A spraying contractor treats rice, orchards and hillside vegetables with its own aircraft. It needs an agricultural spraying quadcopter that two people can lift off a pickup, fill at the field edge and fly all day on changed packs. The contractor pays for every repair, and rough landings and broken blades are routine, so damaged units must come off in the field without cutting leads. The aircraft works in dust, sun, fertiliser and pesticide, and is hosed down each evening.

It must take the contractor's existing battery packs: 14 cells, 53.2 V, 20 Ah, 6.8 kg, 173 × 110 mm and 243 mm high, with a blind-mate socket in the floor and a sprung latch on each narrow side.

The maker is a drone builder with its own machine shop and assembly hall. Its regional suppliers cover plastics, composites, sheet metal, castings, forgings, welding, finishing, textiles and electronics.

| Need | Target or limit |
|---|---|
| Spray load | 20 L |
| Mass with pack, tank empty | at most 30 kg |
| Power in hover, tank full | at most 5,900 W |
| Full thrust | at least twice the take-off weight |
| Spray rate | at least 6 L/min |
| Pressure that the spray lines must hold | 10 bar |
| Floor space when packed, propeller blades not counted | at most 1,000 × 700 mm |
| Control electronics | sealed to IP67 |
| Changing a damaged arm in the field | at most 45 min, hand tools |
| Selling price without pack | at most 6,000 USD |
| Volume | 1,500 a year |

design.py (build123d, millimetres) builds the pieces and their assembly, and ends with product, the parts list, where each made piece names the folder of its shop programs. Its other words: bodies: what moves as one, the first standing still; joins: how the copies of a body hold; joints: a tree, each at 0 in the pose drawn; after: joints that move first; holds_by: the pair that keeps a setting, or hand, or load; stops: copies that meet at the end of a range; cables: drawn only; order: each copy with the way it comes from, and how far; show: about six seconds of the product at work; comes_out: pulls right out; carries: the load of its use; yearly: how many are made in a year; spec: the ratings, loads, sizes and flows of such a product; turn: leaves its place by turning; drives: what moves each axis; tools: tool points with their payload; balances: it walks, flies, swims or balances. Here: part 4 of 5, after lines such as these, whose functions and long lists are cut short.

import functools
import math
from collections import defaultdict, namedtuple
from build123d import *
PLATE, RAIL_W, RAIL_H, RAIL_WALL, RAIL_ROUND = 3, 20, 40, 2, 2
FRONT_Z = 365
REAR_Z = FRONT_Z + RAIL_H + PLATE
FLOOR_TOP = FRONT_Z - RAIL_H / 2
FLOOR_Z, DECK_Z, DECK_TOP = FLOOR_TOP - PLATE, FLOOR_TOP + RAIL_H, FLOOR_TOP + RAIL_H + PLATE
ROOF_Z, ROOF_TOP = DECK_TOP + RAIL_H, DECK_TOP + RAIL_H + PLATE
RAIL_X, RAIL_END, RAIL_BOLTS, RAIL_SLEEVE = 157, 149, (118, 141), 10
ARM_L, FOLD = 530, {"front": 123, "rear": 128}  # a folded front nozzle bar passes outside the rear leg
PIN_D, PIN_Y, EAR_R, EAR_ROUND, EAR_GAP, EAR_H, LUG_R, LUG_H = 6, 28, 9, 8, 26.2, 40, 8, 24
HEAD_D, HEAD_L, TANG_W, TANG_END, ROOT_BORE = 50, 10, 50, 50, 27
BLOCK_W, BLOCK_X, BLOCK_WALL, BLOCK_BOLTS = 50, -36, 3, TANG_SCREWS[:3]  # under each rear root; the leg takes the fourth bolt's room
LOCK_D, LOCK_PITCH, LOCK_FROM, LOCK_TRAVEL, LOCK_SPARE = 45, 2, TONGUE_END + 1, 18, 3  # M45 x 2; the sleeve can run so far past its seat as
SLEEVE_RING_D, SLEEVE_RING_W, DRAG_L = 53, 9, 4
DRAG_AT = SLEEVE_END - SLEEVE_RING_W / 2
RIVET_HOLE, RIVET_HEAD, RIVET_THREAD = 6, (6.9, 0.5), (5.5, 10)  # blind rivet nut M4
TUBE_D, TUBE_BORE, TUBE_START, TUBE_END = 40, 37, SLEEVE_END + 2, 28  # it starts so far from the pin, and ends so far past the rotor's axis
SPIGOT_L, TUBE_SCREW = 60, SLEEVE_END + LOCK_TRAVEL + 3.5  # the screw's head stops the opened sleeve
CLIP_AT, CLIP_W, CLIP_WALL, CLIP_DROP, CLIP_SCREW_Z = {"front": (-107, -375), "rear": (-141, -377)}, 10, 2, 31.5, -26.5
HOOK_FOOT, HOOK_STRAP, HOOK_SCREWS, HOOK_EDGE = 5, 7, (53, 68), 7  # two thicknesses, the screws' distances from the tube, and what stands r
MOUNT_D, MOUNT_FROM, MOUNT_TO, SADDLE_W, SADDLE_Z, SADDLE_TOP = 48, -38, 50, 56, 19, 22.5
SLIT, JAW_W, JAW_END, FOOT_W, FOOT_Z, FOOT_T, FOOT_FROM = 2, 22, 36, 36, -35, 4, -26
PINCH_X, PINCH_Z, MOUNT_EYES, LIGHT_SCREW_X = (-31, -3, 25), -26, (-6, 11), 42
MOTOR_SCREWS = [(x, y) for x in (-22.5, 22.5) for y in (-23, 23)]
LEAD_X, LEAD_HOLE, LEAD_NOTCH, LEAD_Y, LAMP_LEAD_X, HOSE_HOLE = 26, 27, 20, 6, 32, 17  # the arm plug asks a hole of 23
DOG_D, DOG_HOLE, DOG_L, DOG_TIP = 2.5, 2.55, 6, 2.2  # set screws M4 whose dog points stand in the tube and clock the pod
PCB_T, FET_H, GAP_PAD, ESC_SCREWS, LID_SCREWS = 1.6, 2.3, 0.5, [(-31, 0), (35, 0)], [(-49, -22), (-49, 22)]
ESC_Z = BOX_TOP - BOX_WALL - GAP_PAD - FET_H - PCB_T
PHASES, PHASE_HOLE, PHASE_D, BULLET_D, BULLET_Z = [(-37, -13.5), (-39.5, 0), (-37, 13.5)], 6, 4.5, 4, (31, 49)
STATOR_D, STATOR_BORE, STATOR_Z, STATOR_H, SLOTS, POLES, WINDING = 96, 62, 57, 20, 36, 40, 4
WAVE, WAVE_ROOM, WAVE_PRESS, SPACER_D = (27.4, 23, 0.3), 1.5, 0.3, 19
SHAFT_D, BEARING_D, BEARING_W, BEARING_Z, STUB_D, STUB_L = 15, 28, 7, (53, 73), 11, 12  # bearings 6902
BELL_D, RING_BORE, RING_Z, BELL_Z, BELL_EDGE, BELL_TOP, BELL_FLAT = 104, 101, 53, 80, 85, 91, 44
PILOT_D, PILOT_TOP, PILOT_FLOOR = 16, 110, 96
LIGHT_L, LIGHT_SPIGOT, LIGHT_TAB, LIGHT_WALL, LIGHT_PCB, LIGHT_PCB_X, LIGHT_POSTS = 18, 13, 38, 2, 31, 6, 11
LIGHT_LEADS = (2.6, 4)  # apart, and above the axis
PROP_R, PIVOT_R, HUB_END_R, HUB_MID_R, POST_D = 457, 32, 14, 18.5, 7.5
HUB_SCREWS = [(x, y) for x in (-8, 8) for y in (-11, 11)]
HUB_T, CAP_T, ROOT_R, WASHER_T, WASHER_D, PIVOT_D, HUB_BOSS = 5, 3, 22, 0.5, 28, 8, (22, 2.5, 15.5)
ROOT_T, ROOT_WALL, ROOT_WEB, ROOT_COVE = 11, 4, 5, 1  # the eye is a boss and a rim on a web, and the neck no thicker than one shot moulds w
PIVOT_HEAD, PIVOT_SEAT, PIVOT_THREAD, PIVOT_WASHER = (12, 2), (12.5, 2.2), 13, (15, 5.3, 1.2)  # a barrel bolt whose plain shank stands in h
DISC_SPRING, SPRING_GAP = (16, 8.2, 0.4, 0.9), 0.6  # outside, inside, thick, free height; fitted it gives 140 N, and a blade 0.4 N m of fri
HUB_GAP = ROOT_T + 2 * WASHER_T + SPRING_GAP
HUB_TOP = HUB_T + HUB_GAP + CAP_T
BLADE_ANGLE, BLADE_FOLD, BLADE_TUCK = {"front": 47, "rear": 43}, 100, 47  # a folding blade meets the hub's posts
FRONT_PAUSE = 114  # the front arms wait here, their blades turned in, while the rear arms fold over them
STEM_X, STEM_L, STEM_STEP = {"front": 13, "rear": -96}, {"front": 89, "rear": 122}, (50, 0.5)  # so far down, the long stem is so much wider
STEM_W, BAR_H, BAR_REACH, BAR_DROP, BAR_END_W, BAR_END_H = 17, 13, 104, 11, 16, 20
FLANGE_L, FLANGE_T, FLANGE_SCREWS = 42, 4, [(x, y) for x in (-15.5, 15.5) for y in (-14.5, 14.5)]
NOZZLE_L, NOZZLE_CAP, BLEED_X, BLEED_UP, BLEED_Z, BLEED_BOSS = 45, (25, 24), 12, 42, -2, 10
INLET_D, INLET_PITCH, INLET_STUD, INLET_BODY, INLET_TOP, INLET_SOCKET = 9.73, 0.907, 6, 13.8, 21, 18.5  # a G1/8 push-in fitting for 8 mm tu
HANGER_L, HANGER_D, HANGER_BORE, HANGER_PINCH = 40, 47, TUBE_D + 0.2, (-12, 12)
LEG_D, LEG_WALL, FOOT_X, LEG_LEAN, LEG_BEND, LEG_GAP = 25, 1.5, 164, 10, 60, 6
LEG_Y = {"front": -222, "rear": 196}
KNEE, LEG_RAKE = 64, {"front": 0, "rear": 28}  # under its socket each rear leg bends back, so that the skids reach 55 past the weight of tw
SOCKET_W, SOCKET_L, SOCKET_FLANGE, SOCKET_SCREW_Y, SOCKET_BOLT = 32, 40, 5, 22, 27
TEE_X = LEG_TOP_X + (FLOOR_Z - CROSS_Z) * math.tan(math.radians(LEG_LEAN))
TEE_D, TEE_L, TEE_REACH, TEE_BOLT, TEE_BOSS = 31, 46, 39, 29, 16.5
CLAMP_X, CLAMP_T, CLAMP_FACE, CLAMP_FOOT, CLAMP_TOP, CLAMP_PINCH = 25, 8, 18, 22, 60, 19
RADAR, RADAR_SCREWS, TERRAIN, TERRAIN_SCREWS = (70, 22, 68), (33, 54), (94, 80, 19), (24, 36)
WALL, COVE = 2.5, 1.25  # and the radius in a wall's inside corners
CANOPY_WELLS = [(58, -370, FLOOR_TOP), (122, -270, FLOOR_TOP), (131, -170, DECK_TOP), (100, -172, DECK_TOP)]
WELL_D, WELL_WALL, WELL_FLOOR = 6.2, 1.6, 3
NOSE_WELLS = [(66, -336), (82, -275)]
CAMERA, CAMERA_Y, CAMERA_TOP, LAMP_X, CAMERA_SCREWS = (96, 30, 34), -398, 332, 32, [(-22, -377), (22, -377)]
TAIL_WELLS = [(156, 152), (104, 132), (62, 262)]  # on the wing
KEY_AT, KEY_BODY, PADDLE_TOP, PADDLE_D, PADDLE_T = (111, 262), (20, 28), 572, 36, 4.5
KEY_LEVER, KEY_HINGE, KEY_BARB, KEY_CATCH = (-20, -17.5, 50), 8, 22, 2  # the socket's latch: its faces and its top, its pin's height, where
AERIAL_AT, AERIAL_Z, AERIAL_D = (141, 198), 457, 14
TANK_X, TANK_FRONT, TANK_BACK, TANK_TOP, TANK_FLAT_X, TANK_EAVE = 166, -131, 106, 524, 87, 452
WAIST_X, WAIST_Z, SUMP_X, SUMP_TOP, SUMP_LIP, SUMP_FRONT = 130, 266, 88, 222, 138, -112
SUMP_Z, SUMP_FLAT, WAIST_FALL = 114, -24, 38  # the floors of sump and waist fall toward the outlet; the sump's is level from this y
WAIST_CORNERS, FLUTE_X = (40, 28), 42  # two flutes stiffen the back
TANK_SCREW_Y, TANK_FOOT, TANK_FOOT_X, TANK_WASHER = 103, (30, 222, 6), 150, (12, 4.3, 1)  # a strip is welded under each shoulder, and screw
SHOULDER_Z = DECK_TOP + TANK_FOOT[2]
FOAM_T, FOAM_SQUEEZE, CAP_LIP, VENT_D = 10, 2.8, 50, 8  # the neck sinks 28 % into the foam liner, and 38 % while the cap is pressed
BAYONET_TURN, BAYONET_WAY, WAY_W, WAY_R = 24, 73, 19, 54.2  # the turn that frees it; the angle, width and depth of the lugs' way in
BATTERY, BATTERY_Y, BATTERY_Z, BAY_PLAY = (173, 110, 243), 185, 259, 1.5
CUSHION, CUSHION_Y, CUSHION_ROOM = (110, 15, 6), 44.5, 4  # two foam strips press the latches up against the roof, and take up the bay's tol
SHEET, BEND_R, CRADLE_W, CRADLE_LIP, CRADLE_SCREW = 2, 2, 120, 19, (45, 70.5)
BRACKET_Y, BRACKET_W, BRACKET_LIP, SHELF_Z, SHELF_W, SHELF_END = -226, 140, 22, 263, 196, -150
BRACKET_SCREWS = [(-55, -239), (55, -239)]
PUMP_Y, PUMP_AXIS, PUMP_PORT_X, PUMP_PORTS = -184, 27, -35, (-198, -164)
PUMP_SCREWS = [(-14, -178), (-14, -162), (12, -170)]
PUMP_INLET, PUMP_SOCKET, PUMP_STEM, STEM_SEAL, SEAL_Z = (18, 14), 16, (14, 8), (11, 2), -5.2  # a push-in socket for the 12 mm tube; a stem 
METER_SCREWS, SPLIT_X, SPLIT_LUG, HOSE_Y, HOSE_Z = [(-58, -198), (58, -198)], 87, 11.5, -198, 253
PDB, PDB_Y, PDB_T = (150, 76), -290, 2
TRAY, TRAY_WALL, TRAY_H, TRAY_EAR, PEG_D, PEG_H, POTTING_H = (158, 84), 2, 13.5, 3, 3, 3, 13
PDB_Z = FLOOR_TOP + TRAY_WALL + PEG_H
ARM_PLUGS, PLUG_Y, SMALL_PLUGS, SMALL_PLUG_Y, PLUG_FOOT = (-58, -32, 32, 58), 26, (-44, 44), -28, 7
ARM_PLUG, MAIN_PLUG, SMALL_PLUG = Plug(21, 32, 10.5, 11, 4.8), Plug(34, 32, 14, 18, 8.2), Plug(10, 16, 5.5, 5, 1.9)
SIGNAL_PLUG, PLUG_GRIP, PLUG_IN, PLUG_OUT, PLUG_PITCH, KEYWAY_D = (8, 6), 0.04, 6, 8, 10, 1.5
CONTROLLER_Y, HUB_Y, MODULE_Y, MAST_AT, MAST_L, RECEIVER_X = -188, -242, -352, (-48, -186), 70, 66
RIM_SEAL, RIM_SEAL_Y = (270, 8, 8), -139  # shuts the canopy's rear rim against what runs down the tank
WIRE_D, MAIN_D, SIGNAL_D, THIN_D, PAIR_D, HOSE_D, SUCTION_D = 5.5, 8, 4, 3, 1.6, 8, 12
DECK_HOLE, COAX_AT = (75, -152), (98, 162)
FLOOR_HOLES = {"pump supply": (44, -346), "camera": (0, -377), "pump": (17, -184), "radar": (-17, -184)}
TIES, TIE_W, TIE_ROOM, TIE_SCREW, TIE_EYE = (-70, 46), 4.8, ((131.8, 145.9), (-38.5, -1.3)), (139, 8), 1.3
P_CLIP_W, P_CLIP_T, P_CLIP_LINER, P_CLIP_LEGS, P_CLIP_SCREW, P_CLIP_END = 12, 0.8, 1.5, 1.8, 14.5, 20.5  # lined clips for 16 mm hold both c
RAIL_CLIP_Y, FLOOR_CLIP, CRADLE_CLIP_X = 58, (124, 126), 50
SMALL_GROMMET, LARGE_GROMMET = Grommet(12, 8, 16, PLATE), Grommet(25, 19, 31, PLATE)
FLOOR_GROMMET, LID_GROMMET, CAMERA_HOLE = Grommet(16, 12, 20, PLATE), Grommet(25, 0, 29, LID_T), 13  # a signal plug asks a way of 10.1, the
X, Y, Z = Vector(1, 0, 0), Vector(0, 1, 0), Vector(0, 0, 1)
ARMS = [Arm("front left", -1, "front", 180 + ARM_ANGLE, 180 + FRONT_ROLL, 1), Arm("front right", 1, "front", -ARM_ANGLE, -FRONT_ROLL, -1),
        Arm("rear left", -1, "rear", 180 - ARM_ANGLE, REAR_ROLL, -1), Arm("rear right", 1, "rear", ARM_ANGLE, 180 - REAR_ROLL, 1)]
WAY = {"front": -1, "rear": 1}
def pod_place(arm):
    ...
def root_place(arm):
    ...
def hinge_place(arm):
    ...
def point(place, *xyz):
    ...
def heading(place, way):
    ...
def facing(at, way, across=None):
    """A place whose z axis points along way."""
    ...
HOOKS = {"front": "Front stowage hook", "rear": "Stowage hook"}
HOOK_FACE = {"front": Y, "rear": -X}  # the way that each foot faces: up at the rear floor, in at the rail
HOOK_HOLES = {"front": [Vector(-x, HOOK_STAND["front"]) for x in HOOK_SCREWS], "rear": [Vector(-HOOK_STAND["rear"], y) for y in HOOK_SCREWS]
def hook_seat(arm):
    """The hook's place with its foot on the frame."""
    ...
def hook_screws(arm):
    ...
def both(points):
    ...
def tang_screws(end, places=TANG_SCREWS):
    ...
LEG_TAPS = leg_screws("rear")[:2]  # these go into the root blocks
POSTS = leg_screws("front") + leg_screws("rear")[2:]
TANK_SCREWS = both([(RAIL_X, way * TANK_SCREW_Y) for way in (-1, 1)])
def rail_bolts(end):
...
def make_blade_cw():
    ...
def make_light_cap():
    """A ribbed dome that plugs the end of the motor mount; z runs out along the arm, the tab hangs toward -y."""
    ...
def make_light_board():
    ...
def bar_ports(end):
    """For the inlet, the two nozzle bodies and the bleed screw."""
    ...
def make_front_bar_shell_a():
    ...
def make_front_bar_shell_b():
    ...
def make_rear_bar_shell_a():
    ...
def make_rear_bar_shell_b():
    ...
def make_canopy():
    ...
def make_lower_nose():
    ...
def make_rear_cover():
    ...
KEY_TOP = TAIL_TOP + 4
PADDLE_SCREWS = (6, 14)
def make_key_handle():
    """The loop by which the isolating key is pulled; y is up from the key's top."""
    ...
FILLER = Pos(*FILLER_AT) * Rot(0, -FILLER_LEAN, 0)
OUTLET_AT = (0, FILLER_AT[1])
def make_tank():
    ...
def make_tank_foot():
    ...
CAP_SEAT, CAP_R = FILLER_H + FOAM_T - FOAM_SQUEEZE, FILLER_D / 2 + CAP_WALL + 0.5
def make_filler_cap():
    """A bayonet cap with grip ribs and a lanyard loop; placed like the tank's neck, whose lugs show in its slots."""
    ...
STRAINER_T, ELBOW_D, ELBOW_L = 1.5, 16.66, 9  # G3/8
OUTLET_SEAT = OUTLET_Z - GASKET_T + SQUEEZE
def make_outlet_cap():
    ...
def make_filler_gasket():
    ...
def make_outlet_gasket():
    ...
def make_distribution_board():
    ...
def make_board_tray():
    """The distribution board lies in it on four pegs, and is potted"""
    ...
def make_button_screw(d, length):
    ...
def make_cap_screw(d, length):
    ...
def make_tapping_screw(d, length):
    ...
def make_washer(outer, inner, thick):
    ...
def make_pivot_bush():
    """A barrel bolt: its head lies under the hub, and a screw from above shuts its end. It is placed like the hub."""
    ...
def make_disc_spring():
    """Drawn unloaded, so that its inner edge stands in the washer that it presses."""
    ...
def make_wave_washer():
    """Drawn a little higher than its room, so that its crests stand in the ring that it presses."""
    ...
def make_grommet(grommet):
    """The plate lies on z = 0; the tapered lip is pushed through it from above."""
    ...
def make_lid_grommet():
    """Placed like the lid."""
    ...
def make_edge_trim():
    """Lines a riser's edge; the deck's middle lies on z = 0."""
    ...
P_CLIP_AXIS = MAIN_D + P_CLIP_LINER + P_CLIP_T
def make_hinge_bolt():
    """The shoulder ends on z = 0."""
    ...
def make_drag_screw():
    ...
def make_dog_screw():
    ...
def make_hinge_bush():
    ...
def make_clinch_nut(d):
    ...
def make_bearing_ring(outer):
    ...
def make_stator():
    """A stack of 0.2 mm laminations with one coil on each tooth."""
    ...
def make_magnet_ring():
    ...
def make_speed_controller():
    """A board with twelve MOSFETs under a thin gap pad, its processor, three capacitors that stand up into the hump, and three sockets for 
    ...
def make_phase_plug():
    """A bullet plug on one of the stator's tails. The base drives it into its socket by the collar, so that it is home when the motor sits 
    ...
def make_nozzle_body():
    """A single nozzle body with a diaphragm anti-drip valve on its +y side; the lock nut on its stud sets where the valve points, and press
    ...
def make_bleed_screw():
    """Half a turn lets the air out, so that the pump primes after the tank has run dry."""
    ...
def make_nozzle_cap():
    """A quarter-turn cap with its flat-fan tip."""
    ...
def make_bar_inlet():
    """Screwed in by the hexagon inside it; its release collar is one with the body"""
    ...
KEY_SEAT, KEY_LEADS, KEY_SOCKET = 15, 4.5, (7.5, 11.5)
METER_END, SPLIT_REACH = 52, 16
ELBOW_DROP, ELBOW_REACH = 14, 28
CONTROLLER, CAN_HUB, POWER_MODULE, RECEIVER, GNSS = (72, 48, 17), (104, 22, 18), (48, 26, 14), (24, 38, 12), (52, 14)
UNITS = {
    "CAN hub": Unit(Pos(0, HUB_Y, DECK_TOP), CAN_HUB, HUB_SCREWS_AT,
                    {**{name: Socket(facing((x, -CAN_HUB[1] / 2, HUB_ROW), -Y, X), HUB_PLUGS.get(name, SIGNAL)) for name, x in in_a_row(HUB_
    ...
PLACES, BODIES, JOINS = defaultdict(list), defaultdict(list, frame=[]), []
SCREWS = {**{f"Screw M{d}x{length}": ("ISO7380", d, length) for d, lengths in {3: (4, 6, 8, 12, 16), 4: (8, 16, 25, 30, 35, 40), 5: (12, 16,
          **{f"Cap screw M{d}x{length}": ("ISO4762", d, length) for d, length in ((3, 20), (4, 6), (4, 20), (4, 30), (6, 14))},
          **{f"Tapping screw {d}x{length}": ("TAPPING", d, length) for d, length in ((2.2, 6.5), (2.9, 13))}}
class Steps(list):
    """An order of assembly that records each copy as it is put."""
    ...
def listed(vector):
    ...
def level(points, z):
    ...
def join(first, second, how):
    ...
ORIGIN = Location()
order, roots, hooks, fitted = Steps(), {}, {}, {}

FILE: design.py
P_CLIPS = {"rail": facing((RAIL_X, RAIL_CLIP_Y, FLOOR_TOP), -Z, X), "floor": facing((*FLOOR_CLIP, FLOOR_Z), -Z, -X),
           "cradle": facing((CRADLE_CLIP[0], BATTERY_Y + CRADLE_CLIP[1], CRADLE_Z - SHEET), -Z, -Y)}

deck = order.put("Main deck", Pos(0, 0, DECK_Z))
order.grommets("Small grommet", deck, [Pos(*DECK_HOLE, DECK_Z)])
for trim in order.several("Edge trim", [Pos(0, 0, DECK_Z + PLATE / 2) * Rot(0, angle, 0) for angle in (0, 180)], Z, 10):
    join(trim, deck, "snap")
order.grommets("Large grommet", deck, [Pos(*KEY_AT, DECK_Z)])
order.several("Cable tie", [Pos(0, y, DECK_Z) * Rot(0, 0, angle) for angle in (0, 180) for y in TIES], -Z, 20)
order.screws("Screw M3x4", ORIGIN, level(TIE_SCREWS, DECK_Z - TIE_EYE), -Z)
for arm in ARMS[:2]:
    roots[arm] = order.put(f"Arm root {arm.name}", hinge_place(arm), -Z, 70)
order.screws("Screw M5x12", ORIGIN, level(tang_screws("front"), DECK_TOP), Z)
order.several("Frame post", [Pos(x, y, FLOOR_TOP) for x, y in POSTS], -Z, 20)
order.screws("Screw M5x12", ORIGIN, level(POSTS, DECK_TOP), Z)
order.put("Antenna mast", Pos(*MAST_AT, DECK_TOP), Z, 20)
order.screws("Screw M4x8", ORIGIN, level([MAST_AT], DECK_Z), -Z)
for side, x in ((-1, -RAIL_X), (1, RAIL_X)):
    rail = Steps()
    tube = rail.put("Side rail", Pos(x, 0, FRONT_Z))
    for nut in (*rail.several("Rivet nut", [facing(at - side * RIVET_HEAD[1] * X, side * X) for arm in ARMS[2:] if arm.side == side for at in hook_screws(arm)], side * X, 12),
                *rail.several("Rivet nut", [Pos(x, way * TANK_SCREW_Y, DECK_Z - RIVET_HEAD[1]) for way in (-1, 1)], Z, 12)):
        join(nut, tube, "crimp")
    if side > 0:
        join(rail.put("Rivet nut", P_CLIPS["rail"] * Pos(0, 0, -RIVET_HEAD[1]), -Z, 12), tube, "crimp")
        join(rail.put("Edge guard", Pos(x - RAIL_W / 2, 0, FLOOR_TOP), -X, 15), tube, "glue")
    rail.several("Rail sleeve", [Pos(x, way * y, FLOOR_TOP + RAIL_WALL) for y in RAIL_BOLTS for way in (-1, 1)], Z, 45)  # the bolts clamp through these
    order.group(f"rail at {x}", rail, -Z, 50)

floor = Steps()
front_floor = floor.put("Front floor", Pos(0, 0, FLOOR_Z))
floor.grommets("Floor grommet", front_floor, [Pos(*at, FLOOR_Z) for at in FLOOR_HOLES.values()])
floor.clinch_nuts(4, front_floor, ORIGIN, level(BRACKET_SCREWS, FLOOR_TOP))
wired = Steps()
board = wired.put("Distribution board", Pos(0, PDB_Y, PDB_Z))
PLUG_Z = PDB_Z + PDB_T
for name in (*wired.several("Arm plug", [Pos(x, PDB_Y + PLUG_Y, PLUG_Z) for x in ARM_PLUGS], Z, 20), wired.put("Main plug", Pos(0, PDB_Y + PLUG_Y, PLUG_Z), Z, 20),
             *wired.several("Small plug", [Pos(x, PDB_Y + SMALL_PLUG_Y, PLUG_Z) * Rot(0, 0, 180) for x in SMALL_PLUGS], Z, 20)):
    join(name, board, "solder")
power = Steps()
tray = power.put("Board tray", Pos(0, PDB_Y, FLOOR_TOP))
power.group("board", wired, Z, 20)
potting = power.put("Potting", Pos(0, PDB_Y, FLOOR_TOP))
power[-1]["in_place"] = "poured"
for name in (tray, board):
    join(potting, name, "glue")
floor.group("distribution", power, Z, 30)
floor.screws("Screw M3x6", ORIGIN, level(TRAY_TAPS, FLOOR_TOP + TRAY_EAR), Z)
floor.unit("Power module")
order.group("front floor", floor, -Z, 80)
order.screws("Screw M5x12", ORIGIN, level(tang_screws("front"), FLOOR_Z), -Z)
order.several("Root block", [Pos(0, 0, FRONT_Z - REAR_Z) * root_place(arm) * Rot(90 - 90 * arm.side, 0, 0) for arm in ARMS[2:]], -Z, 50)
floor = Steps()
rear_floor = floor.put("Rear floor", Pos(0, 0, FLOOR_Z))
floor.grommets("Large grommet", rear_floor, [Pos(*KEY_AT, FLOOR_Z)])
floor.clinch_nuts(4, rear_floor, ORIGIN, level([*CRADLE_SCREWS, FLOOR_CLIP, *HOOK_NUTS], FLOOR_TOP))
order.group("rear floor", floor, -Z, 30)
for arm in ARMS[2:]:
    roots[arm] = order.put(f"Arm root {arm.name}", hinge_place(arm), Z, 70)
order.screws("Screw M5x55", ORIGIN, level(tang_screws("rear", BLOCK_BOLTS), FLOOR_Z), -Z)
order.screws("Screw M5x55", ORIGIN, level(rail_bolts("front") + rail_bolts("rear"), DECK_TOP), Z)
order.nuts("Lock nut M5", ORIGIN, level(rail_bolts("front") + rail_bolts("rear"), FLOOR_Z), -Z)
roof = order.put("Rear roof", Pos(0, 0, ROOF_Z), Z, 30)
order.screws("Screw M5x12", ORIGIN, level(tang_screws("rear"), ROOF_TOP), Z)
order.grommets("Small grommet", roof, [Pos(*COAX_AT, ROOF_Z)])
KEY_PLACE = Pos(*KEY_AT, ROOF_TOP)
key_socket, key_latch = order.copy("Key socket", KEY_PLACE), order.copy("Key latch", KEY_PLACE, "key latch")
order.step([key_socket, key_latch], Z, 30)
order.screws("Screw M3x6", ORIGIN, level(KEY_SCREWS, ROOF_TOP + 3), Z)
for arm in ARMS:
    seat, away = hook_seat(arm), -HOOK_FACE[arm.end]
    hooks[arm] = order.put(HOOKS[arm.end], seat, heading(seat, away), 30)
    order.screws("Screw M4x16", seat, [tuple(at + away * HOOK_FOOT) for at in HOOK_HOLES[arm.end]], away)

BAY_PLACE = Pos(0, BATTERY_Y, CRADLE_Z)
bay = Steps()
cradle = bay.put("Battery cradle", BAY_PLACE)
bay.clinch_nuts(3, cradle, BAY_PLACE, level(DOCK_SCREWS, 0))
bay.clinch_nuts(4, cradle, BAY_PLACE, level([CRADLE_CLIP], 0))
for cushion in bay.several("Battery cushion", [BAY_PLACE * Pos(0, y, 0) for y in (-CUSHION_Y, CUSHION_Y)], Z, 90):
    join(cushion, cradle, "glue")
bay.put("Battery dock", BAY_PLACE * Pos(0, DOCK_Y, 0), -Z, 30)
bay.screws("Screw M3x8", BAY_PLACE, level(DOCK_SCREWS, -SHEET - 4), -Z)
order.group("battery bay", bay, -Z, 40)
order.screws("Screw M4x8", ORIGIN, level(CRADLE_SCREWS, FLOOR_Z - SHEET), -Z)
for place, screw in zip(P_CLIPS.values(), ("Screw M4x16", "Screw M4x8", "Cap screw M4x6")):
    order.p_clip(place, screw)

damper = order.put("Damping pad", Pos(0, CONTROLLER_Y, DECK_TOP), Z, 20)
join(damper, deck, "glue")
join(order.unit("Flight controller"), damper, "glue")
order.unit("CAN hub")
order.unit("Radio receiver")
order.put("Satellite antenna", Pos(*MAST_AT, DECK_TOP + MAST_L), Z, 15)

nose = Steps()
nose.put("Lower nose", ORIGIN)
nose.put("Camera", ORIGIN, -Z, 40)
nose.screws("Screw M3x8", ORIGIN, level(CAMERA_SCREWS, CAMERA_TOP + WALL), Z)
order.group("nose", nose, -Z, 70)
order.screws("Screw M3x6", ORIGIN, level(both(NOSE_WELLS), FLOOR_Z - WELL_FLOOR), -Z)


def leg_steps(side):
    """One landing frame with its tees and sockets."""
    steps = Steps()
    steps.put("Landing frame" if side > 0 else "Left landing frame", ORIGIN)
    for end in WAY:
        leg, tee = leg_place(side, end), shin_place(side, end) * Rot(0, LEG_LEAN, 0)
        steps.put("Leg tee A", tee, heading(tee, Y), 25)
        steps.put("Leg tee B", tee, heading(tee, -Y), 25)
        steps.screws("Screw M4x40", tee, [(0, -side * TEE_BOSS, 0)], -side * Y)
        steps.nuts("Lock nut M4", tee, [(0, side * TEE_BOSS, 0)], side * Y)
        steps.put("Leg socket", leg, heading(leg, Z), 45)
        steps.screws("Screw M4x35", leg, [(SOCKET_FLAT, 0, -SOCKET_BOLT)], X)
        steps.nuts("Lock nut M4", leg, [(-SOCKET_FLAT, 0, -SOCKET_BOLT)], -X)
    return steps


def bar_of(end):
    """A crossbar, its holes square to the legs."""
    return Pos(0, *tuple(shin_place(1, end).position)[1:]) * Rot(LEG_RAKE[end], 0, 0)


def cross_place(end):
    """The middle of a crossbar, upright, looking outward along -y."""
    return Pos(bar_of(end).position) * Rot(0, 0, 90 + 90 * WAY[end])


gear = leg_steps(-1)
for end in WAY:
    bar = gear.put("Crossbar", bar_of(end), X, 30)
    for x in (-CLAMP_X, CLAMP_X):
        clamp = cross_place(end) * Pos(x * -WAY[end] - CLAMP_T / 2, 0, 0) * Plane.YZ.location
        join(gear.put("Radar clamp", clamp, X, 170), bar, "clamp")
        gear.screws("Cap screw M4x20", clamp, [(CLAMP_BACK, CLAMP_PINCH, CLAMP_T / 2)], X)
    gear.put("Obstacle radar", cross_place(end), WAY[end] * Y, 30)
    gear.screws("Screw M3x12", cross_place(end), both([(CLAMP_X, 6 - CLAMP_FACE, z) for z in RADAR_SCREWS]), Y)
gear.put("Terrain radar", cross_place("front"), -Z, 30)
gear.screws("Screw M3x12", cross_place("front"), both([(CLAMP_X, y, 5 - CLAMP_FOOT) for y in TERRAIN_SCREWS]), Z)
gear.group("right leg", leg_steps(1), X, 40)
for end in WAY:
    gear.screws("Screw M4x40", bar_of(end), both([(TEE_X - TEE_BOLT, -TEE_BOSS, 0)]), -Y)
    gear.nuts("Lock nut M4", bar_of(end), both([(TEE_X - TEE_BOLT, TEE_BOSS, 0)]), Y)
order.group("landing gear", gear, -Z, 140)
for at in level(POSTS + LEG_TAPS, FLOOR_Z - SOCKET_FLANGE):
    order.screws("Screw M5x16", ORIGIN, [at], -Z)
    if at[1] < LEG_Y["front"]:
        order.path(-70 * Z, -200 * Y)

SHELF, SHELF_TOP = Pos(0, 0, SHELF_Z), Pos(0, 0, SHELF_Z + SHEET)
pumping = Steps()
pumping.put("Pump bracket", SHELF)
pumping.put("Flow meter", SHELF, -Z, 30)
pumping.screws("Screw M3x6", SHELF_TOP, level(METER_SCREWS, 0), Z)
sealed = Steps()
pump = [sealed.copy("Pump body", SHELF_TOP), sealed.copy("Pump rotor", SHELF_TOP * Pos(0, PUMP_Y, PUMP_AXIS), "pump rotor")]
sealed.step(pump, None, 0)
sealed.put("Pump seal", SHELF_TOP * Pos(PUMP_PORT_X, PUMP_PORTS[0], SEAL_Z), -Z, 10)
pumping.group("pump and seal", sealed, Z, 90)
pumping.screws("Screw M4x8", SHELF, level(PUMP_SCREWS, 0), -Z)
for x in (-SPLIT_X, SPLIT_X):
    tee, place = Steps(), Pos(x, HOSE_Y, HOSE_Z)
    fitting = tee.put("Hose tee", place)
    for way in (-X, X, Y):
        join(tee.put("Tee collar", place * facing(way * SPLIT_REACH, way), way, 10), fitting, "press")  # a captive collet that slides to let go of the hose
    pumping.group(f"tee at {x}", tee, -Z, 20)
pumping.screws("Screw M3x16", SHELF_TOP, level(SPLIT_SCREWS, 0), Z)
pumping.nuts("Lock nut M3", ORIGIN, level(SPLIT_SCREWS, HOSE_Z), -Z)
order.group("pump", pumping, -Z, 90)
order.path(-3 * Z, 160 * Y, -360 * Z)
order.screws("Screw M4x8", ORIGIN, level(BRACKET_SCREWS, FLOOR_Z - SHEET), -Z)


def fold_side(arm):
    """1 if the arm folds toward its pod's +y."""
    return 1 if math.cos(math.radians(arm.roll)) > 0 else -1


def rotor_angle(arm):
    """The first blade's angle from its arm as drawn."""
    return (arm.hand * -BLADE_ANGLE[arm.end] - arm.heading + 90) % 180 - 90


def motor_steps(arm):
    pod, rotor, steps, bell = pod_place(arm), f"{arm.name} rotor", Steps(f"{arm.name} arm"), Steps(f"{arm.name} rotor")
    spun = pod * Rot(0, 0, rotor_angle(arm))
    base = steps.put("Motor base", pod)

    def bearing(z, way):
        rings = [steps.copy("Bearing outer ring", pod * Pos(0, 0, z)), steps.copy("Bearing inner ring", pod * Pos(0, 0, z), rotor)]
        steps.step(rings, way, 25)
        return rings[0]

    join(bearing(BEARING_Z[0], -Z), base, "press")
    steps.put("Inner spacer", pod * Pos(0, 0, SHOULDERS[0]), Z, 25, rotor)
    steps.put("Wave washer", pod * Pos(0, 0, SHOULDERS[1]), Z, 15)
    bearing(BEARING_Z[1], Z)
    phases = [pod * Pos(x, y, 0) for x, y in PHASES]
    for bush, plug in zip(steps.several("Lead bush", phases, -Z, 15), steps.several("Phase plug", phases, -Z, 25)):
        join(bush, base, "press")
        join(plug, bush, "press")
    stator = steps.put("Stator", pod, Z, 40)
    join(stator, base, "glue")
    top, flux = bell.put("Motor bell", spun), bell.put("Flux ring", spun, -Z, 10)
    magnets, shaft = bell.put("Magnet ring", spun, -Z, 30), bell.put("Motor shaft", spun, -Z, 45)
    bell.screws("Cap screw M6x14", spun, [(0, 0, PILOT_FLOOR)], Z)
    # The flux ring's press fit is backed by retaining compound
    for pair in ((flux, top, "press"), (magnets, flux, "glue"), (shaft, top, "press")):
        join(*pair)
    steps.group(f"{arm.name} bell", bell, Z, 45)
    steps.put("Lift washer", spun * Pos(0, 0, BEARING_Z[0] - 1.6), -Z, 15, rotor)
    steps.screws("Screw M6x12", spun, [(0, 0, BEARING_Z[0] - 1.6)], -Z, rotor)  # the shaft's two screws carry lift only
    fitted[arm].update(stator=stator, magnets=magnets, bell=top)
    return steps


def pod_steps(arm):
    pod, body = pod_place(arm), f"{arm.name} arm"
    steps, box, light = Steps(body), Steps(body), Steps(body)
    fitted[arm]["mount"] = steps.put("Motor mount", pod)
    case = box.put("Controller box", pod)
    box.put("Speed controller", pod, -Z, 35)
    box.screws("Screw M3x6", pod, level(ESC_SCREWS, ESC_Z), -Z)
    lid = Steps(body)
    sheet = lid.put("Controller lid", pod * Pos(0, 0, SADDLE_TOP))
    lid.grommets("Lid grommet", sheet, [pod * Pos(0, 0, SADDLE_TOP)])  # the tails' plugs pass the lid's bare hole, then their grommet shuts it; they go on through mount, tube, socket and root
    box.group(f"{arm.name} lid", lid, -Z, 10)
    join(sheet, case, "glue")  # bedded in a formed-in-place gasket
    box.screws("Screw M3x6", pod, level(LID_SCREWS, SADDLE_TOP), -Z)
    steps.group(f"{arm.name} controller", box, Z, 20)
    steps.group(f"{arm.name} motor", motor_steps(arm), Z, 25)
    steps.screws("Cap screw M4x30", pod, level(MOTOR_SCREWS, SADDLE_Z), -Z)
    cap = pod * Pos(MOUNT_TO, 0, 0) * Plane.YZ.location
    light.put("Light cap", cap)
    light.put("Light board", cap * Pos(0, 0, LIGHT_PCB_X - PCB_T), heading(cap, -Z), 25)
    light.screws("Tapping screw 2.2x6.5", cap, [(0, y, LIGHT_PCB_X - PCB_T) for y in (-LIGHT_POSTS, LIGHT_POSTS)], -Z)
    steps.group(f"{arm.name} light", light, heading(pod, X), 25)
    for way in (-1, 1):
        steps.screws("Screw M3x8", pod, [(LIGHT_SCREW_X, way * MOUNT_D / 2, 0)], way * Y)
    return steps


def bar_place(arm):
    return pod_place(arm) * Pos(STEM_X[arm.end], 0, FOOT_Z)


def nozzle_places(arm):
    return [bar_place(arm) * Pos(x, 0, -STEM_L[arm.end] - BAR_DROP - BAR_END_H) * Rot(0, 0, 90 - 90 * fold_side(arm)) for x in (-BAR_REACH, BAR_REACH)]


def bar_steps(arm):
    steps, top, ports = Steps(f"{arm.name} arm"), bar_place(arm), nozzle_places(arm)
    name, way = f"{arm.end.capitalize()} bar shell", heading(top, Y)
    shell = top * Rot(90, 0, 0)
    fitted[arm]["bar"] = steps.put(f"{name} A", shell)
    join(steps.put(f"{name} B", shell, way, 25), fitted[arm]["bar"], "weld")
    steps.put("Bar inlet", top, Z, 10)
    steps.put("Bleed screw", shell * facing(bar_ports(arm.end)[-1].at, X), heading(top, X), 10)
    bodies = steps.several("Nozzle body", ports, -Z, 10)
    for cap, body in zip(steps.several("Nozzle cap", [port * Pos(0, 0, 2 - NOZZLE_L) for port in ports], -Z, 15), bodies):
        join(cap, body, "press")  # a quarter-turn bayonet on a flat seal
    return steps


def pinch(steps, frame, places):
    steps.screws("Cap screw M3x20", frame, [(x, -JAW_W / 2, PINCH_Z) for x in places], -Y)


def clock(steps, frame, places, way):
    """Dog-point screws through a clamp into the tube."""
    steps.several("Dog screw", [frame * facing(x * X + way * (TUBE_D / 2 + DOG_L - DOG_TIP + 0.1), way) for x in places], heading(frame, way), DOG_L + 2)


def arm_steps(arm):
    pod, hinge, steps = pod_place(arm), hinge_place(arm), Steps(f"{arm.name} arm")
    out, socket = heading(pod, X), steps.put("Arm socket", hinge)
    for way in (-Z, Z):
        join(steps.put("Hinge bush", hinge * facing(Vector(0, PIN_Y, 0) + way * LUG_H / 2, way), heading(hinge, way), 12), socket, "press")
    sleeve = steps.put("Lock sleeve", hinge * Plane.YZ.location, out, 120, f"{arm.name} sleeve")
    steps.put("Drag screw", hinge * facing((DRAG_AT, -LOCK_D / 2 - DRAG_L, 0), -Y), heading(hinge, -Y), 8, f"{arm.name} sleeve")  # its tip keeps the sleeve from shaking back
    tube = steps.put(f"{arm.end.capitalize()} arm tube", pod, out, SPIGOT_L + 5)
    join(tube, socket, "glue")
    stop, = steps.screws("Cap screw M4x6", pod, [(TUBE_SCREW - ARM_L, 0, -TUBE_D / 2)], -Z)
    for x in CLIP_AT[arm.end][::-1]:
        clip = pod * Pos(x, 0, 0) * Plane.YZ.location
        join(steps.put("Hose clip", clip, out, 45 - x), tube, "clamp")
        steps.screws("Screw M3x16", clip, [(-SLIT / 2 - CLIP_JAW, CLIP_SCREW_Z, 0)], -X)
        steps.nuts("Lock nut M3", clip, [(SLIT / 2 + CLIP_JAW, CLIP_SCREW_Z, 0)], X)
    if arm.end == "rear":
        hanger = pod * Pos(STEM_X[arm.end], 0, 0)
        join(steps.put("Nozzle hanger", hanger, out, 160), tube, "clamp")
        clock(steps, hanger, [0], Z)
        pinch(steps, hanger, HANGER_PINCH)
    steps.group(f"{arm.name} pod", pod_steps(arm), out, 115)
    join(fitted[arm]["mount"], tube, "clamp")
    for way in (-Y, Y):
        clock(steps, pod, MOUNT_EYES, way)
    pinch(steps, pod, PINCH_X)
    steps.group(f"{arm.name} nozzle bar", bar_steps(arm), -Z, 30)  # the hose's slack lets its end hang out of the clamp, where it is pushed into the inlet and freed in plain view
    steps.screws("Screw M3x8", bar_place(arm), level(FLANGE_SCREWS, -FLANGE_T), -Z)
    fitted[arm].update(socket=socket, sleeve=sleeve, tube=tube, stop=stop)
    return steps


def propeller_steps(arm):
    steps, hub = Steps(f"{arm.name} rotor"), pod_place(arm) * Rot(0, 0, rotor_angle(arm)) * Pos(0, 0, BELL_TOP)
    pivots = [hub * Rot(0, 0, angle) * Pos(PIVOT_R, 0, HUB_T) for angle in (0, 180)]
    base = steps.put("Propeller hub", hub)
    for barrel in steps.several("Pivot bush", [pivot * Pos(0, 0, -HUB_T) for pivot in pivots], -Z, 25):
        join(barrel, base, "press")
    steps.several("Disc spring", pivots, Z, 20)
    washers = steps.several("Friction washer", [pivot * Pos(0, 0, SPRING_GAP) for pivot in pivots], Z, 20)
    blades, turning = [], "CCW" if arm.hand > 0 else "CW"
    for k, pivot in enumerate(pivots, 1):
        blade, place = Steps(f"{arm.name} blade {k}"), pivot * Pos(0, 0, SPRING_GAP + WASHER_T + ROOT_T / 2)
        bush = blade.put("Blade bush", place)
        blades.append(blade.put(f"Blade {turning}", place, Z, 40))
        join(blades[-1], bush, "overmould")
        steps.group(blade.body, blade, Z, 40)
    steps.several("Friction washer", [pivot * Pos(0, 0, HUB_GAP - WASHER_T) for pivot in pivots], Z, 10)
    steps.put("Hub plate", hub * Pos(0, 0, HUB_T + HUB_GAP), Z, 15)
    steps.several("Pivot washer", [pivot * Pos(0, 0, HUB_TOP - HUB_T) for pivot in pivots], Z, 10)
    steps.screws("Screw M5x12", hub, both([(PIVOT_R, 0, HUB_TOP + PIVOT_WASHER[2])]), Z)
    fitted[arm].update(hub=hub, pivots=pivots, blades=blades, washers=washers)
    return steps


for arm in ARMS:
    fitted[arm] = {}
    order.group(f"{arm.name} arm", arm_steps(arm), heading(pod_place(arm), X), 60)
    pin = hinge_place(arm) * facing((0, PIN_Y, 0), fold_side(arm) * Z)
    order.put("Hinge bolt", pin * Pos(0, 0, -EAR_H / 2), heading(pin, Z), 55)
    order.nuts("Lock nut M5", pin, [(0, 0, -EAR_H / 2)], -Z)

OUTLET = Pos(*OUTLET_AT, OUTLET_SEAT)
vessel = Steps()
tank = vessel.put("Tank", ORIGIN)
join(vessel.put("Outlet neck", Pos(*OUTLET_AT, SUMP_Z), -Z, 20), tank, "weld")
for foot in vessel.several("Tank foot", [Rot(0, 0, angle) * Pos(TANK_FOOT_X, 0, DECK_TOP) for angle in (0, 180)], -Z, 20):
    join(foot, tank, "weld")
drain = Steps()
drain.put("Outlet cap", OUTLET)
strainer = drain.put("Strainer", OUTLET, Z, 25)
join(drain.put("Outlet gasket", OUTLET, Z, 55), strainer, "press")
drain.put("Outlet elbow", OUTLET * Pos(0, 0, -ELBOW_L), -Z, 15)
vessel.group("outlet", drain, -Z, 60)
order.group("tank", vessel, Z, 450)
order.several("Tank washer", [Pos(x, y, SHOULDER_Z) for x, y in TANK_SCREWS], Z, 10)
order.screws("Screw M4x25", ORIGIN, level(TANK_SCREWS, SHOULDER_Z + TANK_WASHER[2]), Z)
lid = Steps("filler cap")
filler_cap = lid.put("Filler cap", FILLER)
filler_gasket = lid.put("Filler gasket", FILLER * Pos(0, 0, CAP_SEAT - FOAM_T), heading(FILLER, -Z), 35)
join(filler_gasket, filler_cap, "press")
join(lid.put("Breather", FILLER * Pos(0, 0, CAP_SEAT), heading(FILLER, Z), 10), filler_cap, "snap")
order.group("filler cap", lid, heading(FILLER, Z), 40)
order[-1]["turn"] = {"at": listed(FILLER.position), "axis": listed(heading(FILLER, Z)), "angle": BAYONET_TURN}

join(order.put("Rim seal", Pos(0, RIM_SEAL_Y, DECK_TOP), Z, 150), deck, "glue")
order.put("Canopy", ORIGIN, Z, 170)
order.screws("Screw M3x6", ORIGIN, [(x, y, z + WELL_FLOOR) for x, y, z in both(CANOPY_WELLS)], Z)
tail = Steps()
tail.put("Rear cover", ORIGIN)
tail.put("Radio aerial", Pos(*AERIAL_AT, AERIAL_Z), Z, 15)
tail.nuts("Aerial nut", ORIGIN, level([AERIAL_AT], AERIAL_Z - WALL), -Z)
order.group("rear cover", tail, Z, 110)
order.screws("Screw M3x6", ORIGIN, level(both(TAIL_WELLS), ROOF_TOP + WELL_FLOOR), Z)
battery = order.put("Battery", Pos(0, BATTERY_Y, BATTERY_Z), Z, 280)
join(battery, roof, "snap")  # the pack's own two latches catch under the roof
key = Steps("key")
key.put("Isolating key", KEY_PLACE)
handle = Pos(*KEY_AT, KEY_TOP) * Rot(90, 0, 0)
key.put("Key handle", handle, -Y, 15)
key.screws("Tapping screw 2.9x13", handle, [(3, y, PADDLE_T / 2) for y in PADDLE_SCREWS], Z)
order.group("key", key, Z, 60)
order[-1]["aside"] = {key_latch: [0, -KEY_CATCH - 0.5, 0]}  # the barb's ramp pushes the latch open
for arm in ARMS:
    order.group(f"{arm.name} propeller", propeller_steps(arm), Z, 50)
    order.screws("Screw M4x30", fitted[arm]["hub"], level(HUB_SCREWS, HUB_TOP), Z, f"{arm.name} rotor")


# Joints

LOCK_OPEN, KEY_PRESS = 360 * LOCK_TRAVEL / LOCK_PITCH, 10


def parked(arm):
    """Ready to fold: the sleeve screwed back, the hub along the arm, both blades swung to the side that trails."""
    return {f"{arm.name} lock": LOCK_OPEN, f"{arm.name} rotor": -rotor_angle(arm), f"{arm.name} blade 1": -90 * fold_side(arm), f"{arm.name} blade 2": 90 * fold_side(arm)}


def tucked(arm):
    """A folded front arm's blades, turned in out of the way of the rear nozzle bar."""
    return {f"{arm.name} rotor": -rotor_angle(arm) - BLADE_TUCK * fold_side(arm)}


def arm_joints(arm):
    pod, hinge, name, parts = pod_place(arm), hinge_place(arm), arm.name, fitted[arm]
    front = next(other for other in ARMS if other.side == arm.side)
    first = {} if arm is front else {**parked(front), f"{front.name} fold": FRONT_PAUSE, **tucked(front)}
    return [{"name": f"{name} fold", "type": "hinge", "on": "frame", "moves": f"{name} arm", "at": listed(point(hinge, 0, PIN_Y, 0)), "axis": listed(heading(hinge, Z)), "range": [0, FOLD[arm.end]],
             "after": {**first, **parked(arm)}, "holds_by": [parts["sleeve"], roots[arm]]},
            {"name": f"{name} lock", "type": "screw", "on": f"{name} arm", "moves": f"{name} sleeve", "at": listed(hinge.position), "axis": listed(heading(pod, X)), "pitch": LOCK_PITCH, "range": [0, LOCK_OPEN]},
            {"name": f"{name} rotor", "type": "hinge", "on": f"{name} arm", "moves": f"{name} rotor", "at": listed(point(pod, 0, 0, STATOR_TOP)), "axis": [0, 0, 1]},
            *({"name": f"{name} blade {k}", "type": "hinge", "on": f"{name} rotor", "moves": f"{name} blade {k}", "at": listed(point(pivot, 0, 0, HUB_GAP / 2)), "axis": [0, 0, 1], "range": [-BLADE_FOLD, BLADE_FOLD],
               "holds_by": [washer, blade]} for k, (pivot, washer, blade) in enumerate(zip(parts["pivots"], parts["washers"], parts["blades"]), 1))]


# Cables and hoses

def lead(d, finish, corners, arm=None, free=0):
    """A cable along corners, bent at a little over three diameters; the last free corners lie on the arm."""
    corners, radius = [Vector(c) for c in corners], 3.15 * d
    bodies = ["frame"] * (len(corners) - free) + [f"{arm.name} arm" if arm else "frame"] * free
    ways = [(b - a).normalized() for a, b in zip(corners, corners[1:])]
    through = [(bodies[0], corners[0], ways[0])]
    for body, at, before, after in zip(bodies[1:], corners[1:], ways, ways[1:]):
        half = math.radians(before.get_angle(after)) / 2
        reach, bulge = radius * math.tan(half), radius / math.cos(half) - radius
        middle = [(body, at + (after - before).normalized() * bulge, (before + after).normalized())] if half > 0.3 else []
        through += [(body, at - before * reach, before), *middle, (body, at + after * reach, after)] if half > 0.01 else [(body, at, after)]
    through.append((bodies[-1], corners[-1], ways[-1]))
    return {"d": d, "finish": finish, "through": [[body, [round(v, 2) for v in at], listed(way)] for body, at, way in through]}


RED, BLACK, GREY, HOSE, CLEAR_HOSE = "red rubber", "black rubber", "dark grey plastic", "black plastic", "white plastic"
PLUG_BACK, SMALL_FRONT, HUB_Z = PDB_Y + PLUG_Y + ARM_PLUG.long / 2, PDB_Y + SMALL_PLUG_Y - SMALL_PLUG.long / 2, DECK_Z - 6
ELBOW_MOUTH = Vector(0, OUTLET_AT[1] - ELBOW_REACH, OUTLET_SEAT - ELBOW_L - ELBOW_DROP)

TANK_SKIRT, INNER_WAY, OUTER_WAY = TANK_FRONT - 8, WAIST_X + 5, WAIST_X + 11.8  # the cables' lanes between tank and rail
MAIN_Z, MAIN_APART, MAIN_TWIST = 367.5, MAIN_D + 0.4, 16  # the battery's two cores run as one pair, and make a quarter turn in so many millimetres


def plug_end(unit, socket):
    """Where a lead leaves its plug."""
    return point(UNITS[unit].place * UNITS[unit].sockets[socket].place, 0, 0, PLUG_OUT)


def wire_z(plug):
    return PLUG_Z + PLUG_FOOT + plug.high / 2


def arch(first, second, z):
    """From one upright plug over to another."""
    return [first, (first.X, first.Y, z), (second.X, second.Y, z), second]


def under_deck(socket, d, y):
    """From the hub round the deck's front edge, and back under it to y."""
    start = plug_end("CAN hub", socket)
    turn_y, low = start.Y - 3.15 * d - 1, start.Z - 6.3 * SIGNAL_D - 0.3
    return [start, (start.X, turn_y, start.Z), (start.X, turn_y, low), (start.X, y, low)]


def pair(across, corners):
    """A light unit's plus and minus leads, side by side."""
    return [lead(PAIR_D, finish, [Vector(corner) + way * across for corner in corners]) for way, finish in ((-1, RED), (1, BLACK))]


def flank(side, x, z, back):
    """Round the tank's front corner and along its side."""
    return [(side * (WAIST_X - WAIST_CORNERS[0] + 3), TANK_SKIRT, z), (side * x, TANK_SKIRT + x - WAIST_X + WAIST_CORNERS[0] - 3, z), (side * x, back, z)]


# The lines lie in a loose twist in the tube, and give the 60 mm that the fold draws. Over the fold they run in one braided sleeve, which is left out
SLACK_FROM, SLACK_STEP, SLACK_R, SLACK_QUARTERS = 160, 21, 14.5, 10


def arm_leads(arm):
    pod, root, side, plug_x = pod_place(arm), root_place(arm), arm.side, arm.side * ARM_PLUGS[3 if arm.end == "front" else 2]

    def through_arm(d, finish, start, y, z, end):
        """From start over the fold and along the tube, which it leaves on the opposite side, to go on through points of the pod."""
        phase = 90 * round(math.degrees(math.atan2(z, y)) / 90)
        twist = [point(root * Rot(phase + 90 * k, 0, 0), SLACK_FROM + k * SLACK_STEP, SLACK_R, 0) for k in range(SLACK_QUARTERS + 1)]
        on_arm = [point(root, 40, y, z), point(root, SLACK_FROM - 40, y, z), *twist, *(point(pod, *at) for at in end)]
        return lead(d, finish, [*start, point(root, -30, y, z), *on_arm], arm, len(on_arm))

    def feed(d, y, z, lane, back=3):
        """From the nose to the mouth of the root."""
        mouth = point(root, -TANG_END - 3.15 * d - back, y, z)
        return [mouth] if arm.end == "front" else [*flank(side, INNER_WAY, lane, TANK_BACK - 25), (mouth.X, mouth.Y, lane), mouth]

    leads, plug_z = [], wire_z(ARM_PLUG)
    for pole, finish in ((-1, RED), (1, BLACK)):
        x, y = plug_x - pole * ARM_PLUG.pitch / 2, 8 * pole * fold_side(arm) * WAY[arm.end]
        way = feed(WIRE_D, y, 3, 362 + 3 * pole)
        lane = Vector(way[0])
        if arm.end == "front":
            paired = [(plug_x - pole * 3, PLUG_BACK + 30, plug_z), (plug_x - pole * 3, lane.Y, lane.Z + 3 * pole)]
        else:
            low = lane.Z - 9  # under the battery's cores, as far as the flank
            paired = [(plug_x, PLUG_BACK + 40, low), (plug_x, TANK_SKIRT, low), (lane.X, lane.Y, low), (*way[1][:2], low), (side * INNER_WAY, -55, lane.Z)]
            way = [way[2], *[(side * 114, 138, lane.Z)] * (pole < 0), *way[3:]]
        leads.append(through_arm(WIRE_D, finish, [(x, PLUG_BACK, plug_z), (x, PLUG_BACK + 6, plug_z), *paired, *way], y, 3,
                                 [(-100, -1.2 * y, 3), (-5, -1.2 * y, 3), (LEAD_X, math.copysign(LEAD_Y, -y), 3), (LEAD_X, math.copysign(LEAD_Y, -y), ESC_Z)]))
    way = feed(SIGNAL_D, 0, 9, HUB_Z) if arm.end == "front" else feed(SIGNAL_D, -8 * side, 9, HUB_Z, 17)
    start = under_deck(arm.name, SIGNAL_D, -200)
    leads.append(through_arm(SIGNAL_D, GREY, [*start, (start[0].X, Vector(way[0]).Y, Vector(way[0]).Z), *way], 0, 9,
                             [(-120, 10, -9), (LEAD_X - 3, 10, -9), (LEAD_X, 0, 9), (LEAD_X, 0, ESC_Z)]))
    mouth, lane, stem = point(root, -TANG_END - 27, 0, -1), side * (INNER_WAY + 1), STEM_X[arm.end]
    if arm.end == "front":
        start = [(side * SPLIT_X, HOSE_Y + SPLIT_REACH, HOSE_Z), (side * SPLIT_X, mouth.Y - 3, HOSE_Z), mouth]
    else:
        start = [(side * (SPLIT_X + SPLIT_REACH), HOSE_Y, HOSE_Z), (lane, HOSE_Y, HOSE_Z), (lane, -25, 305), (lane, 32, 351), (lane, TANK_BACK - 25, 351), (mouth.X, mouth.Y, 351), mouth]
    leads.append(through_arm(HOSE_D, HOSE, start, 0, -1, [(stem, 0, 11.5), (stem, 0, FOOT_Z + INLET_TOP - INLET_SOCKET)]))
    leads += [lead(PHASE_D, finish, [point(pod, x, y, BULLET_Z[1]), point(pod, x, y, STATOR_Z - WINDING)], arm, 2) for (x, y), finish in zip(PHASES, (RED, BLACK, "yellow rubber"))]
    lamp = ((LAMP_LEAD_X, ESC_Z), (LAMP_LEAD_X, LIGHT_LEADS[1]), (MOUNT_TO + LIGHT_PCB_X - PCB_T, LIGHT_LEADS[1]))
    return leads + [lead(PAIR_D, finish, [point(pod, x, way * LIGHT_LEADS[0] / 2, z) for x, z in lamp], arm, 3) for way, finish in ((-1, RED), (1, BLACK))]


def main_core(pole):
    """Plus (1) or minus (-1): twisted under the compass, then one above the other, so that they make no loop: through the first tie, down past the edge guard, and through two clips."""
    x, start, z = pole * MAIN_PLUG.pitch / 2, wire_z(MAIN_PLUG), MAIN_Z + pole * MAIN_APART / 2
    twist = [point(Rot(0, 90 * k, 0), pole * 0.65 * MAIN_APART, PLUG_BACK + 20 + k * MAIN_TWIST, 0) + MAIN_Z * Z for k in range(4)]
    rail, floor = (point(P_CLIPS[name], -P_CLIP_SCREW, 0, P_CLIP_AXIS - pole * MAIN_D / 2) for name in ("rail", "floor"))
    dive = [(OUTER_WAY, -22 + 1.5 * pole, rail.Z + 6), (rail.X + 2, -6 + pole, rail.Z), (rail.X + 2, 24, rail.Z), *(at + (way * 12 + 2 * pole) * Y for at in (rail, floor) for way in (-1, 1))]
    return [(x, PLUG_BACK, start), (x, PLUG_BACK + 5, start), *twist, (0, TANK_SKIRT, z), *flank(1, OUTER_WAY, z, TIES[0] + 14 + 1.5 * pole), *dive]


def body_leads():
    dock_y, dock_z, key_z, small_z = BATTERY_Y + DOCK_Y, CRADLE_Z - SHEET - P_CLIP_AXIS, ROOF_TOP - 20, wire_z(SMALL_PLUG)
    (key_x, key_y), (coax_x, coax_y) = KEY_AT, DECK_HOLE
    (feed_x, feed_y), (_, camera_y), (pump_x, pump_y), (radar_x, radar_y) = FLOOR_HOLES.values()
    inlet, crown = Vector(PUMP_PORT_X, PUMP_PORTS[1], SHELF_Z + SHEET + PUMP_SOCKET - PUMP_INLET[1]), DECK_TOP + 40
    (front, rear), video = (point(cross_place(end), 0, -CLAMP_FACE, 0) for end in WAY), plug_end("Radio receiver", "video")
    module, controller, hub = ({socket: plug_end(unit, socket) for socket in UNITS[unit].sockets} for unit in ("Power module", "Flight controller", "CAN hub"))

    def over_board(start, end):
        """From the power module up over the distribution board to a point behind it."""
        return [start, start + 20 * Z, (start.X, -285, end[2]), end]

    def from_camera(x):
        return [(x, camera_y - 1.4, CAMERA_TOP), (x, camera_y - 1.4, 376)]

    def to_floor(socket, x, y):
        way = under_deck(socket, THIN_D, -235)
        return [*way, (x, y - 20, way[-1][2]), (x, y, way[-1][2])]

    return [
        lead(MAIN_D, RED, [*main_core(1), (146, 238, 290), (key_x, key_y + KEY_LEADS + 2, 290), (key_x, key_y + KEY_LEADS, 340), (key_x, key_y + KEY_LEADS, key_z)]),
        lead(MAIN_D, BLACK, [*main_core(-1), (146, 238, 281), (108, 282, 256), (78, dock_y + MAIN_D / 2, dock_z), (20, dock_y + MAIN_D / 2, dock_z)]),
        lead(MAIN_D, RED, [(20, dock_y - MAIN_D / 2, dock_z), (82, dock_y - MAIN_D / 2, dock_z), (key_x, key_y - KEY_LEADS, 262), (key_x, key_y - KEY_LEADS, key_z)]),
        *(lead(2.2, finish, [(SMALL_PLUGS[0] + 2 * s, SMALL_FRONT, small_z), (SMALL_PLUGS[0] + 2 * s, SMALL_FRONT - 9, small_z), (SMALL_PLUGS[0] + 2 * s, MODULE_Y + s, 378),
                             module["supply"] + Vector(0, s, 11), module["supply"] + s * Y]) for s, finish in ((-1.25, RED), (1.25, BLACK))),
        *(lead(2.6, finish, [(feed_x + s, SMALL_FRONT, small_z), (feed_x + s, feed_y, small_z), (feed_x + s, feed_y, 325), (feed_x + s, -262, 325), (80 + s, -242, 322), (80 + s, -158, 271 + s), (19, -158, 271 + s)])
          for s, finish in ((-1.6, RED), (1.6, BLACK))),
        lead(SIGNAL_D, GREY, over_board(module["hub"], tuple(hub["module"]))),
        *pair(X, [*over_board(module["controller"], (*tuple(controller["supply"])[:2], crown)), controller["supply"]]),
        *pair(X, arch(Vector(0, camera_y + 2.5, CAMERA_TOP), module["camera"], module["camera"].Z + 6)),
        lead(THIN_D, GREY, [*from_camera(-2), (hub["camera"].X, -340, 387), (hub["camera"].X, -285, hub["camera"].Z), hub["camera"]]),
        lead(THIN_D, GREY, [*from_camera(2), (28, -362, 380), (video.X, -270, 410), (video.X, video.Y - 30, crown), (video.X, video.Y, crown), video]),
        lead(THIN_D, GREY, arch(hub["controller"], controller["hub"], crown)),
        *pair(X, [controller["antenna supply"], (*tuple(controller["antenna supply"])[:2], DECK_TOP + MAST_L)]),
        lead(THIN_D, GREY, [controller["antenna"], (*tuple(controller["antenna"])[:2], DECK_TOP + MAST_L)]),
        *pair(Y, arch(plug_end("Radio receiver", "receiver supply"), controller["receiver supply"], crown)),
        lead(THIN_D, GREY, arch(plug_end("Radio receiver", "receiver"), controller["receiver"], crown)),
        lead(1.8, BLACK, [(coax_x, CONTROLLER_Y + RECEIVER[1] / 2, DECK_TOP + 8), (coax_x, coax_y, DECK_TOP + 8), (coax_x, coax_y, HUB_Z + 2), *flank(1, OUTER_WAY, HUB_Z + 2, TANK_BACK - 25),
                          (120, 138, HUB_Z), (106, 158, HUB_Z - 2), (*COAX_AT, HUB_Z - 2), (*COAX_AT, ROOF_TOP + 7), (*AERIAL_AT, ROOF_TOP + 7), (*AERIAL_AT, AERIAL_Z - 10)]),
        lead(THIN_D, GREY, [*to_floor("pump", pump_x - 1.6, pump_y), (pump_x - 1.6, pump_y, SHELF_Z + SHEET + PUMP_AXIS + 24)]),
        lead(THIN_D, GREY, [*to_floor("meter", pump_x + 1.6, pump_y), (pump_x + 1.6, pump_y, 330), (75, -166, 330), (75, -166, HOSE_Z - 1), (30, -166, HOSE_Z - 1), (30, HOSE_Y + 12, HOSE_Z - 1)]),
        lead(THIN_D, GREY, [*to_floor("front radar", radar_x, radar_y), (radar_x, radar_y, 330), (-10, -143, 330), (-10, -143, front.Z + 46), front + Vector(-10, 0, 46)]),
        lead(THIN_D, GREY, [front + Vector(10, 0, 22), (10, -200, front.Z + 22), (10, -200, front.Z - CLAMP_FOOT)]),
        lead(THIN_D, GREY, [*under_deck("rear radar", THIN_D, -200), (hub["rear radar"].X, TANK_SKIRT, HUB_Z - 5), *flank(-1, OUTER_WAY, HUB_Z - 5, 30), (-OUTER_WAY, 100, 332), (-100, 150, 232),
                            (-10, 175, rear.Z + 32), rear + Vector(-10, 0, 32)]),
        lead(SUCTION_D, CLEAR_HOSE, [ELBOW_MOUTH + PUMP_SOCKET * Y, ELBOW_MOUTH - 25 * Y, (0, -128, SUMP_LIP - 16), (inlet.X, inlet.Y, 205), inlet]),
        *(lead(HOSE_D, HOSE, [(side * METER_END, HOSE_Y, HOSE_Z), (side * (SPLIT_X - SPLIT_REACH), HOSE_Y, HOSE_Z)]) for side in (-1, 1))]


def copies(name, shape):
    return [place * shape for place in PLACES[name]]


def screw_copies(name):
    standard, d, length = SCREWS[name]
    return copies(name, {"ISO7380": make_button_screw, "ISO4762": make_cap_screw, "TAPPING": make_tapping_screw}[standard](d, length))


if __name__ == "__main__":
    assembly = Compound(children=[
        *copies("Main deck", make_main_deck()),  # Main deck
        *copies("Front floor", make_front_floor()),  # Front floor
        *copies("Rear floor", make_rear_floor()),  # Rear floor
        *copies("Rear roof", make_rear_roof()),  # Rear roof
        *copies("Side rail", make_side_rail()),  # Side rail
        *copies("Arm root front left", make_arm_root_front_left()),  # Arm root front left
        *copies("Arm root front right", make_arm_root_front_right()),  # Arm root front right
        *copies("Arm root rear left", make_arm_root_rear_left()),  # Arm root rear left
        *copies("Arm root rear right", make_arm_root_rear_right()),  # Arm root rear right
        *copies("Crossbar", make_crossbar()),  # Crossbar
        *copies("Radar clamp", make_radar_clamp()),  # Radar clamp
        *copies("Propeller hub", make_propeller_hub()),  # Propeller hub
        *copies("Hub plate", make_hub_plate()),  # Hub plate
        *copies("Battery cradle", make_battery_cradle()),  # Battery cradle
        *copies("Pump bracket", make_pump_bracket()),  # Pump bracket
        *copies("Landing frame", make_landing_frame()),  # Landing frame
        *copies("Left landing frame", make_left_landing_frame()),  # Left landing frame
        *copies("Leg socket", make_leg_socket()),  # Leg socket
        *copies("Nozzle hanger", make_nozzle_hanger()),  # Nozzle hanger
        *copies("Root block", make_root_block()),  # Root block
        *copies("Arm socket", make_arm_socket()),  # Arm socket
        *copies("Lock sleeve", make_lock_sleeve()),  # Lock sleeve
        *copies("Motor mount", make_motor_mount()),  # Motor mount
        *copies("Controller box", make_controller_box()),  # Controller box
        *copies("Controller lid", make_controller_lid()),  # Controller lid
        *copies("Lead bush", make_lead_bush()),  # Lead bush
        *copies("Motor base", make_motor_base()),  # Motor base
        *copies("Motor bell", make_motor_bell()),  # Motor bell
        *copies("Flux ring", make_flux_ring()),  # Flux ring
        *copies("Motor shaft", make_motor_shaft()),  # Motor shaft
        *copies("Leg tee A", make_leg_tee_a()),  # Leg tee A
        *copies("Leg tee B", make_leg_tee_b()),  # Leg tee B
        *copies("Lower nose", make_lower_nose()),  # Lower nose
        *copies("Hose clip", make_hose_clip()),  # Hose clip
        *copies("Stowage hook", make_stowage_hook()),  # Stowage hook
        *copies("Front stowage hook", make_front_stowage_hook()),  # Front stowage hook
        *copies("Key handle", make_key_handle()),  # Key handle
        *copies("Blade CCW", make_blade_ccw()),  # Blade CCW
        *copies("Blade CW", make_blade_cw()),  # Blade CW
        *copies("Blade bush", make_blade_bush()),  # Blade bush
        *copies("Front bar shell A", make_front_bar_shell_a()),  # Front bar shell A
        *copies("Front bar shell B", make_front_bar_shell_b()),  # Front bar shell B
        *copies("Rear bar shell A", make_rear_bar_shell_a()),  # Rear bar shell A
        *copies("Rear bar shell B", make_rear_bar_shell_b()),  # Rear bar shell B
        *copies("Canopy", make_canopy()),  # Canopy
        *copies("Rear cover", make_rear_cover()),  # Rear cover
        *copies("Light cap", make_light_cap()),  # Light cap
        *copies("Tank", make_tank()),  # Tank
        *copies("Tank foot", make_tank_foot()),  # Tank foot
        *copies("Filler cap", make_filler_cap()),  # Filler cap
        *copies("Outlet cap", make_outlet_cap()),  # Outlet cap
        *copies("Outlet gasket", make_outlet_gasket()),  # Outlet gasket
        *copies("Filler gasket", make_filler_gasket()),  # Filler gasket
        *copies("Board tray", make_board_tray()),  # Board tray
        *copies("Distribution board", make_distribution_board()),  # Distribution board
        *copies("Light board", make_light_board()),  # Light board
        *copies("Front arm tube", make_arm_tube("front")),  # Front arm tube
        *copies("Rear arm tube", make_arm_tube("rear")),  # Rear arm tube
        *copies("Stator", make_stator()),  # Stator
        *copies("Magnet ring", make_magnet_ring()),  # Magnet ring
        *copies("Bearing outer ring", make_bearing_ring(True)),  # Bearing outer ring
        *copies("Bearing inner ring", make_bearing_ring(False)),  # Bearing inner ring
        *copies("Speed controller", make_speed_controller()),  # Speed controller
        *copies("Phase plug", make_phase_plug()),  # Phase plug
        *copies("Inner spacer", make_washer(SPACER_D, SHAFT_D + 0.05, BEARING_Z[1] - SHOULDERS[0])),  # Inner spacer
        *copies("Wave washer", make_wave_washer()),  # Wave washer
        *copies("Dog screw", make_dog_screw()),  # Dog screw
        *copies("Lid grommet", make_lid_grommet()),  # Lid grommet
        *copies("Hinge bush", make_hinge_bush()),  # Hinge bush
        *copies("Hinge bolt", make_hinge_bolt()),  # Hinge bolt
        *copies("Drag screw", make_drag_screw()),  # Drag screw
        *copies("Pivot bush", make_pivot_bush()),  # Pivot bush
        *copies("Pivot washer", make_washer(*PIVOT_WASHER)),  # Pivot washer
        *copies("Disc spring", make_disc_spring()),  # Disc spring
        *copies("Friction washer", make_washer(WASHER_D, PIVOT_D + 0.2, WASHER_T)),  # Friction washer
        *copies("Lift washer", make_washer(18, 6.4, 1.6)),  # Lift washer
        *copies("Tank washer", make_washer(*TANK_WASHER)),  # Tank washer
        *copies("Nozzle body", make_nozzle_body()),  # Nozzle body
        *copies("Nozzle cap", make_nozzle_cap()),  # Nozzle cap
        *copies("Bar inlet", make_bar_inlet()),  # Bar inlet
        *copies("Bleed screw", make_bleed_screw()),  # Bleed screw
        *copies("Edge trim", make_edge_trim()),  # Edge trim
        *copies("Small grommet", make_grommet(SMALL_GROMMET)),  # Small grommet
        *copies("Large grommet", make_grommet(LARGE_GROMMET)),  # Large grommet
        *copies("Floor grommet", make_grommet(FLOOR_GROMMET)),  # Floor grommet
        *copies("Rail sleeve", make_washer(RAIL_SLEEVE, 5.3, RAIL_H - RAIL_WALL)),  # Rail sleeve
        *copies("Clinch nut M3", make_clinch_nut(3)),  # Clinch nut M3
        *copies("Clinch nut M4", make_clinch_nut(4)),  # Clinch nut M4
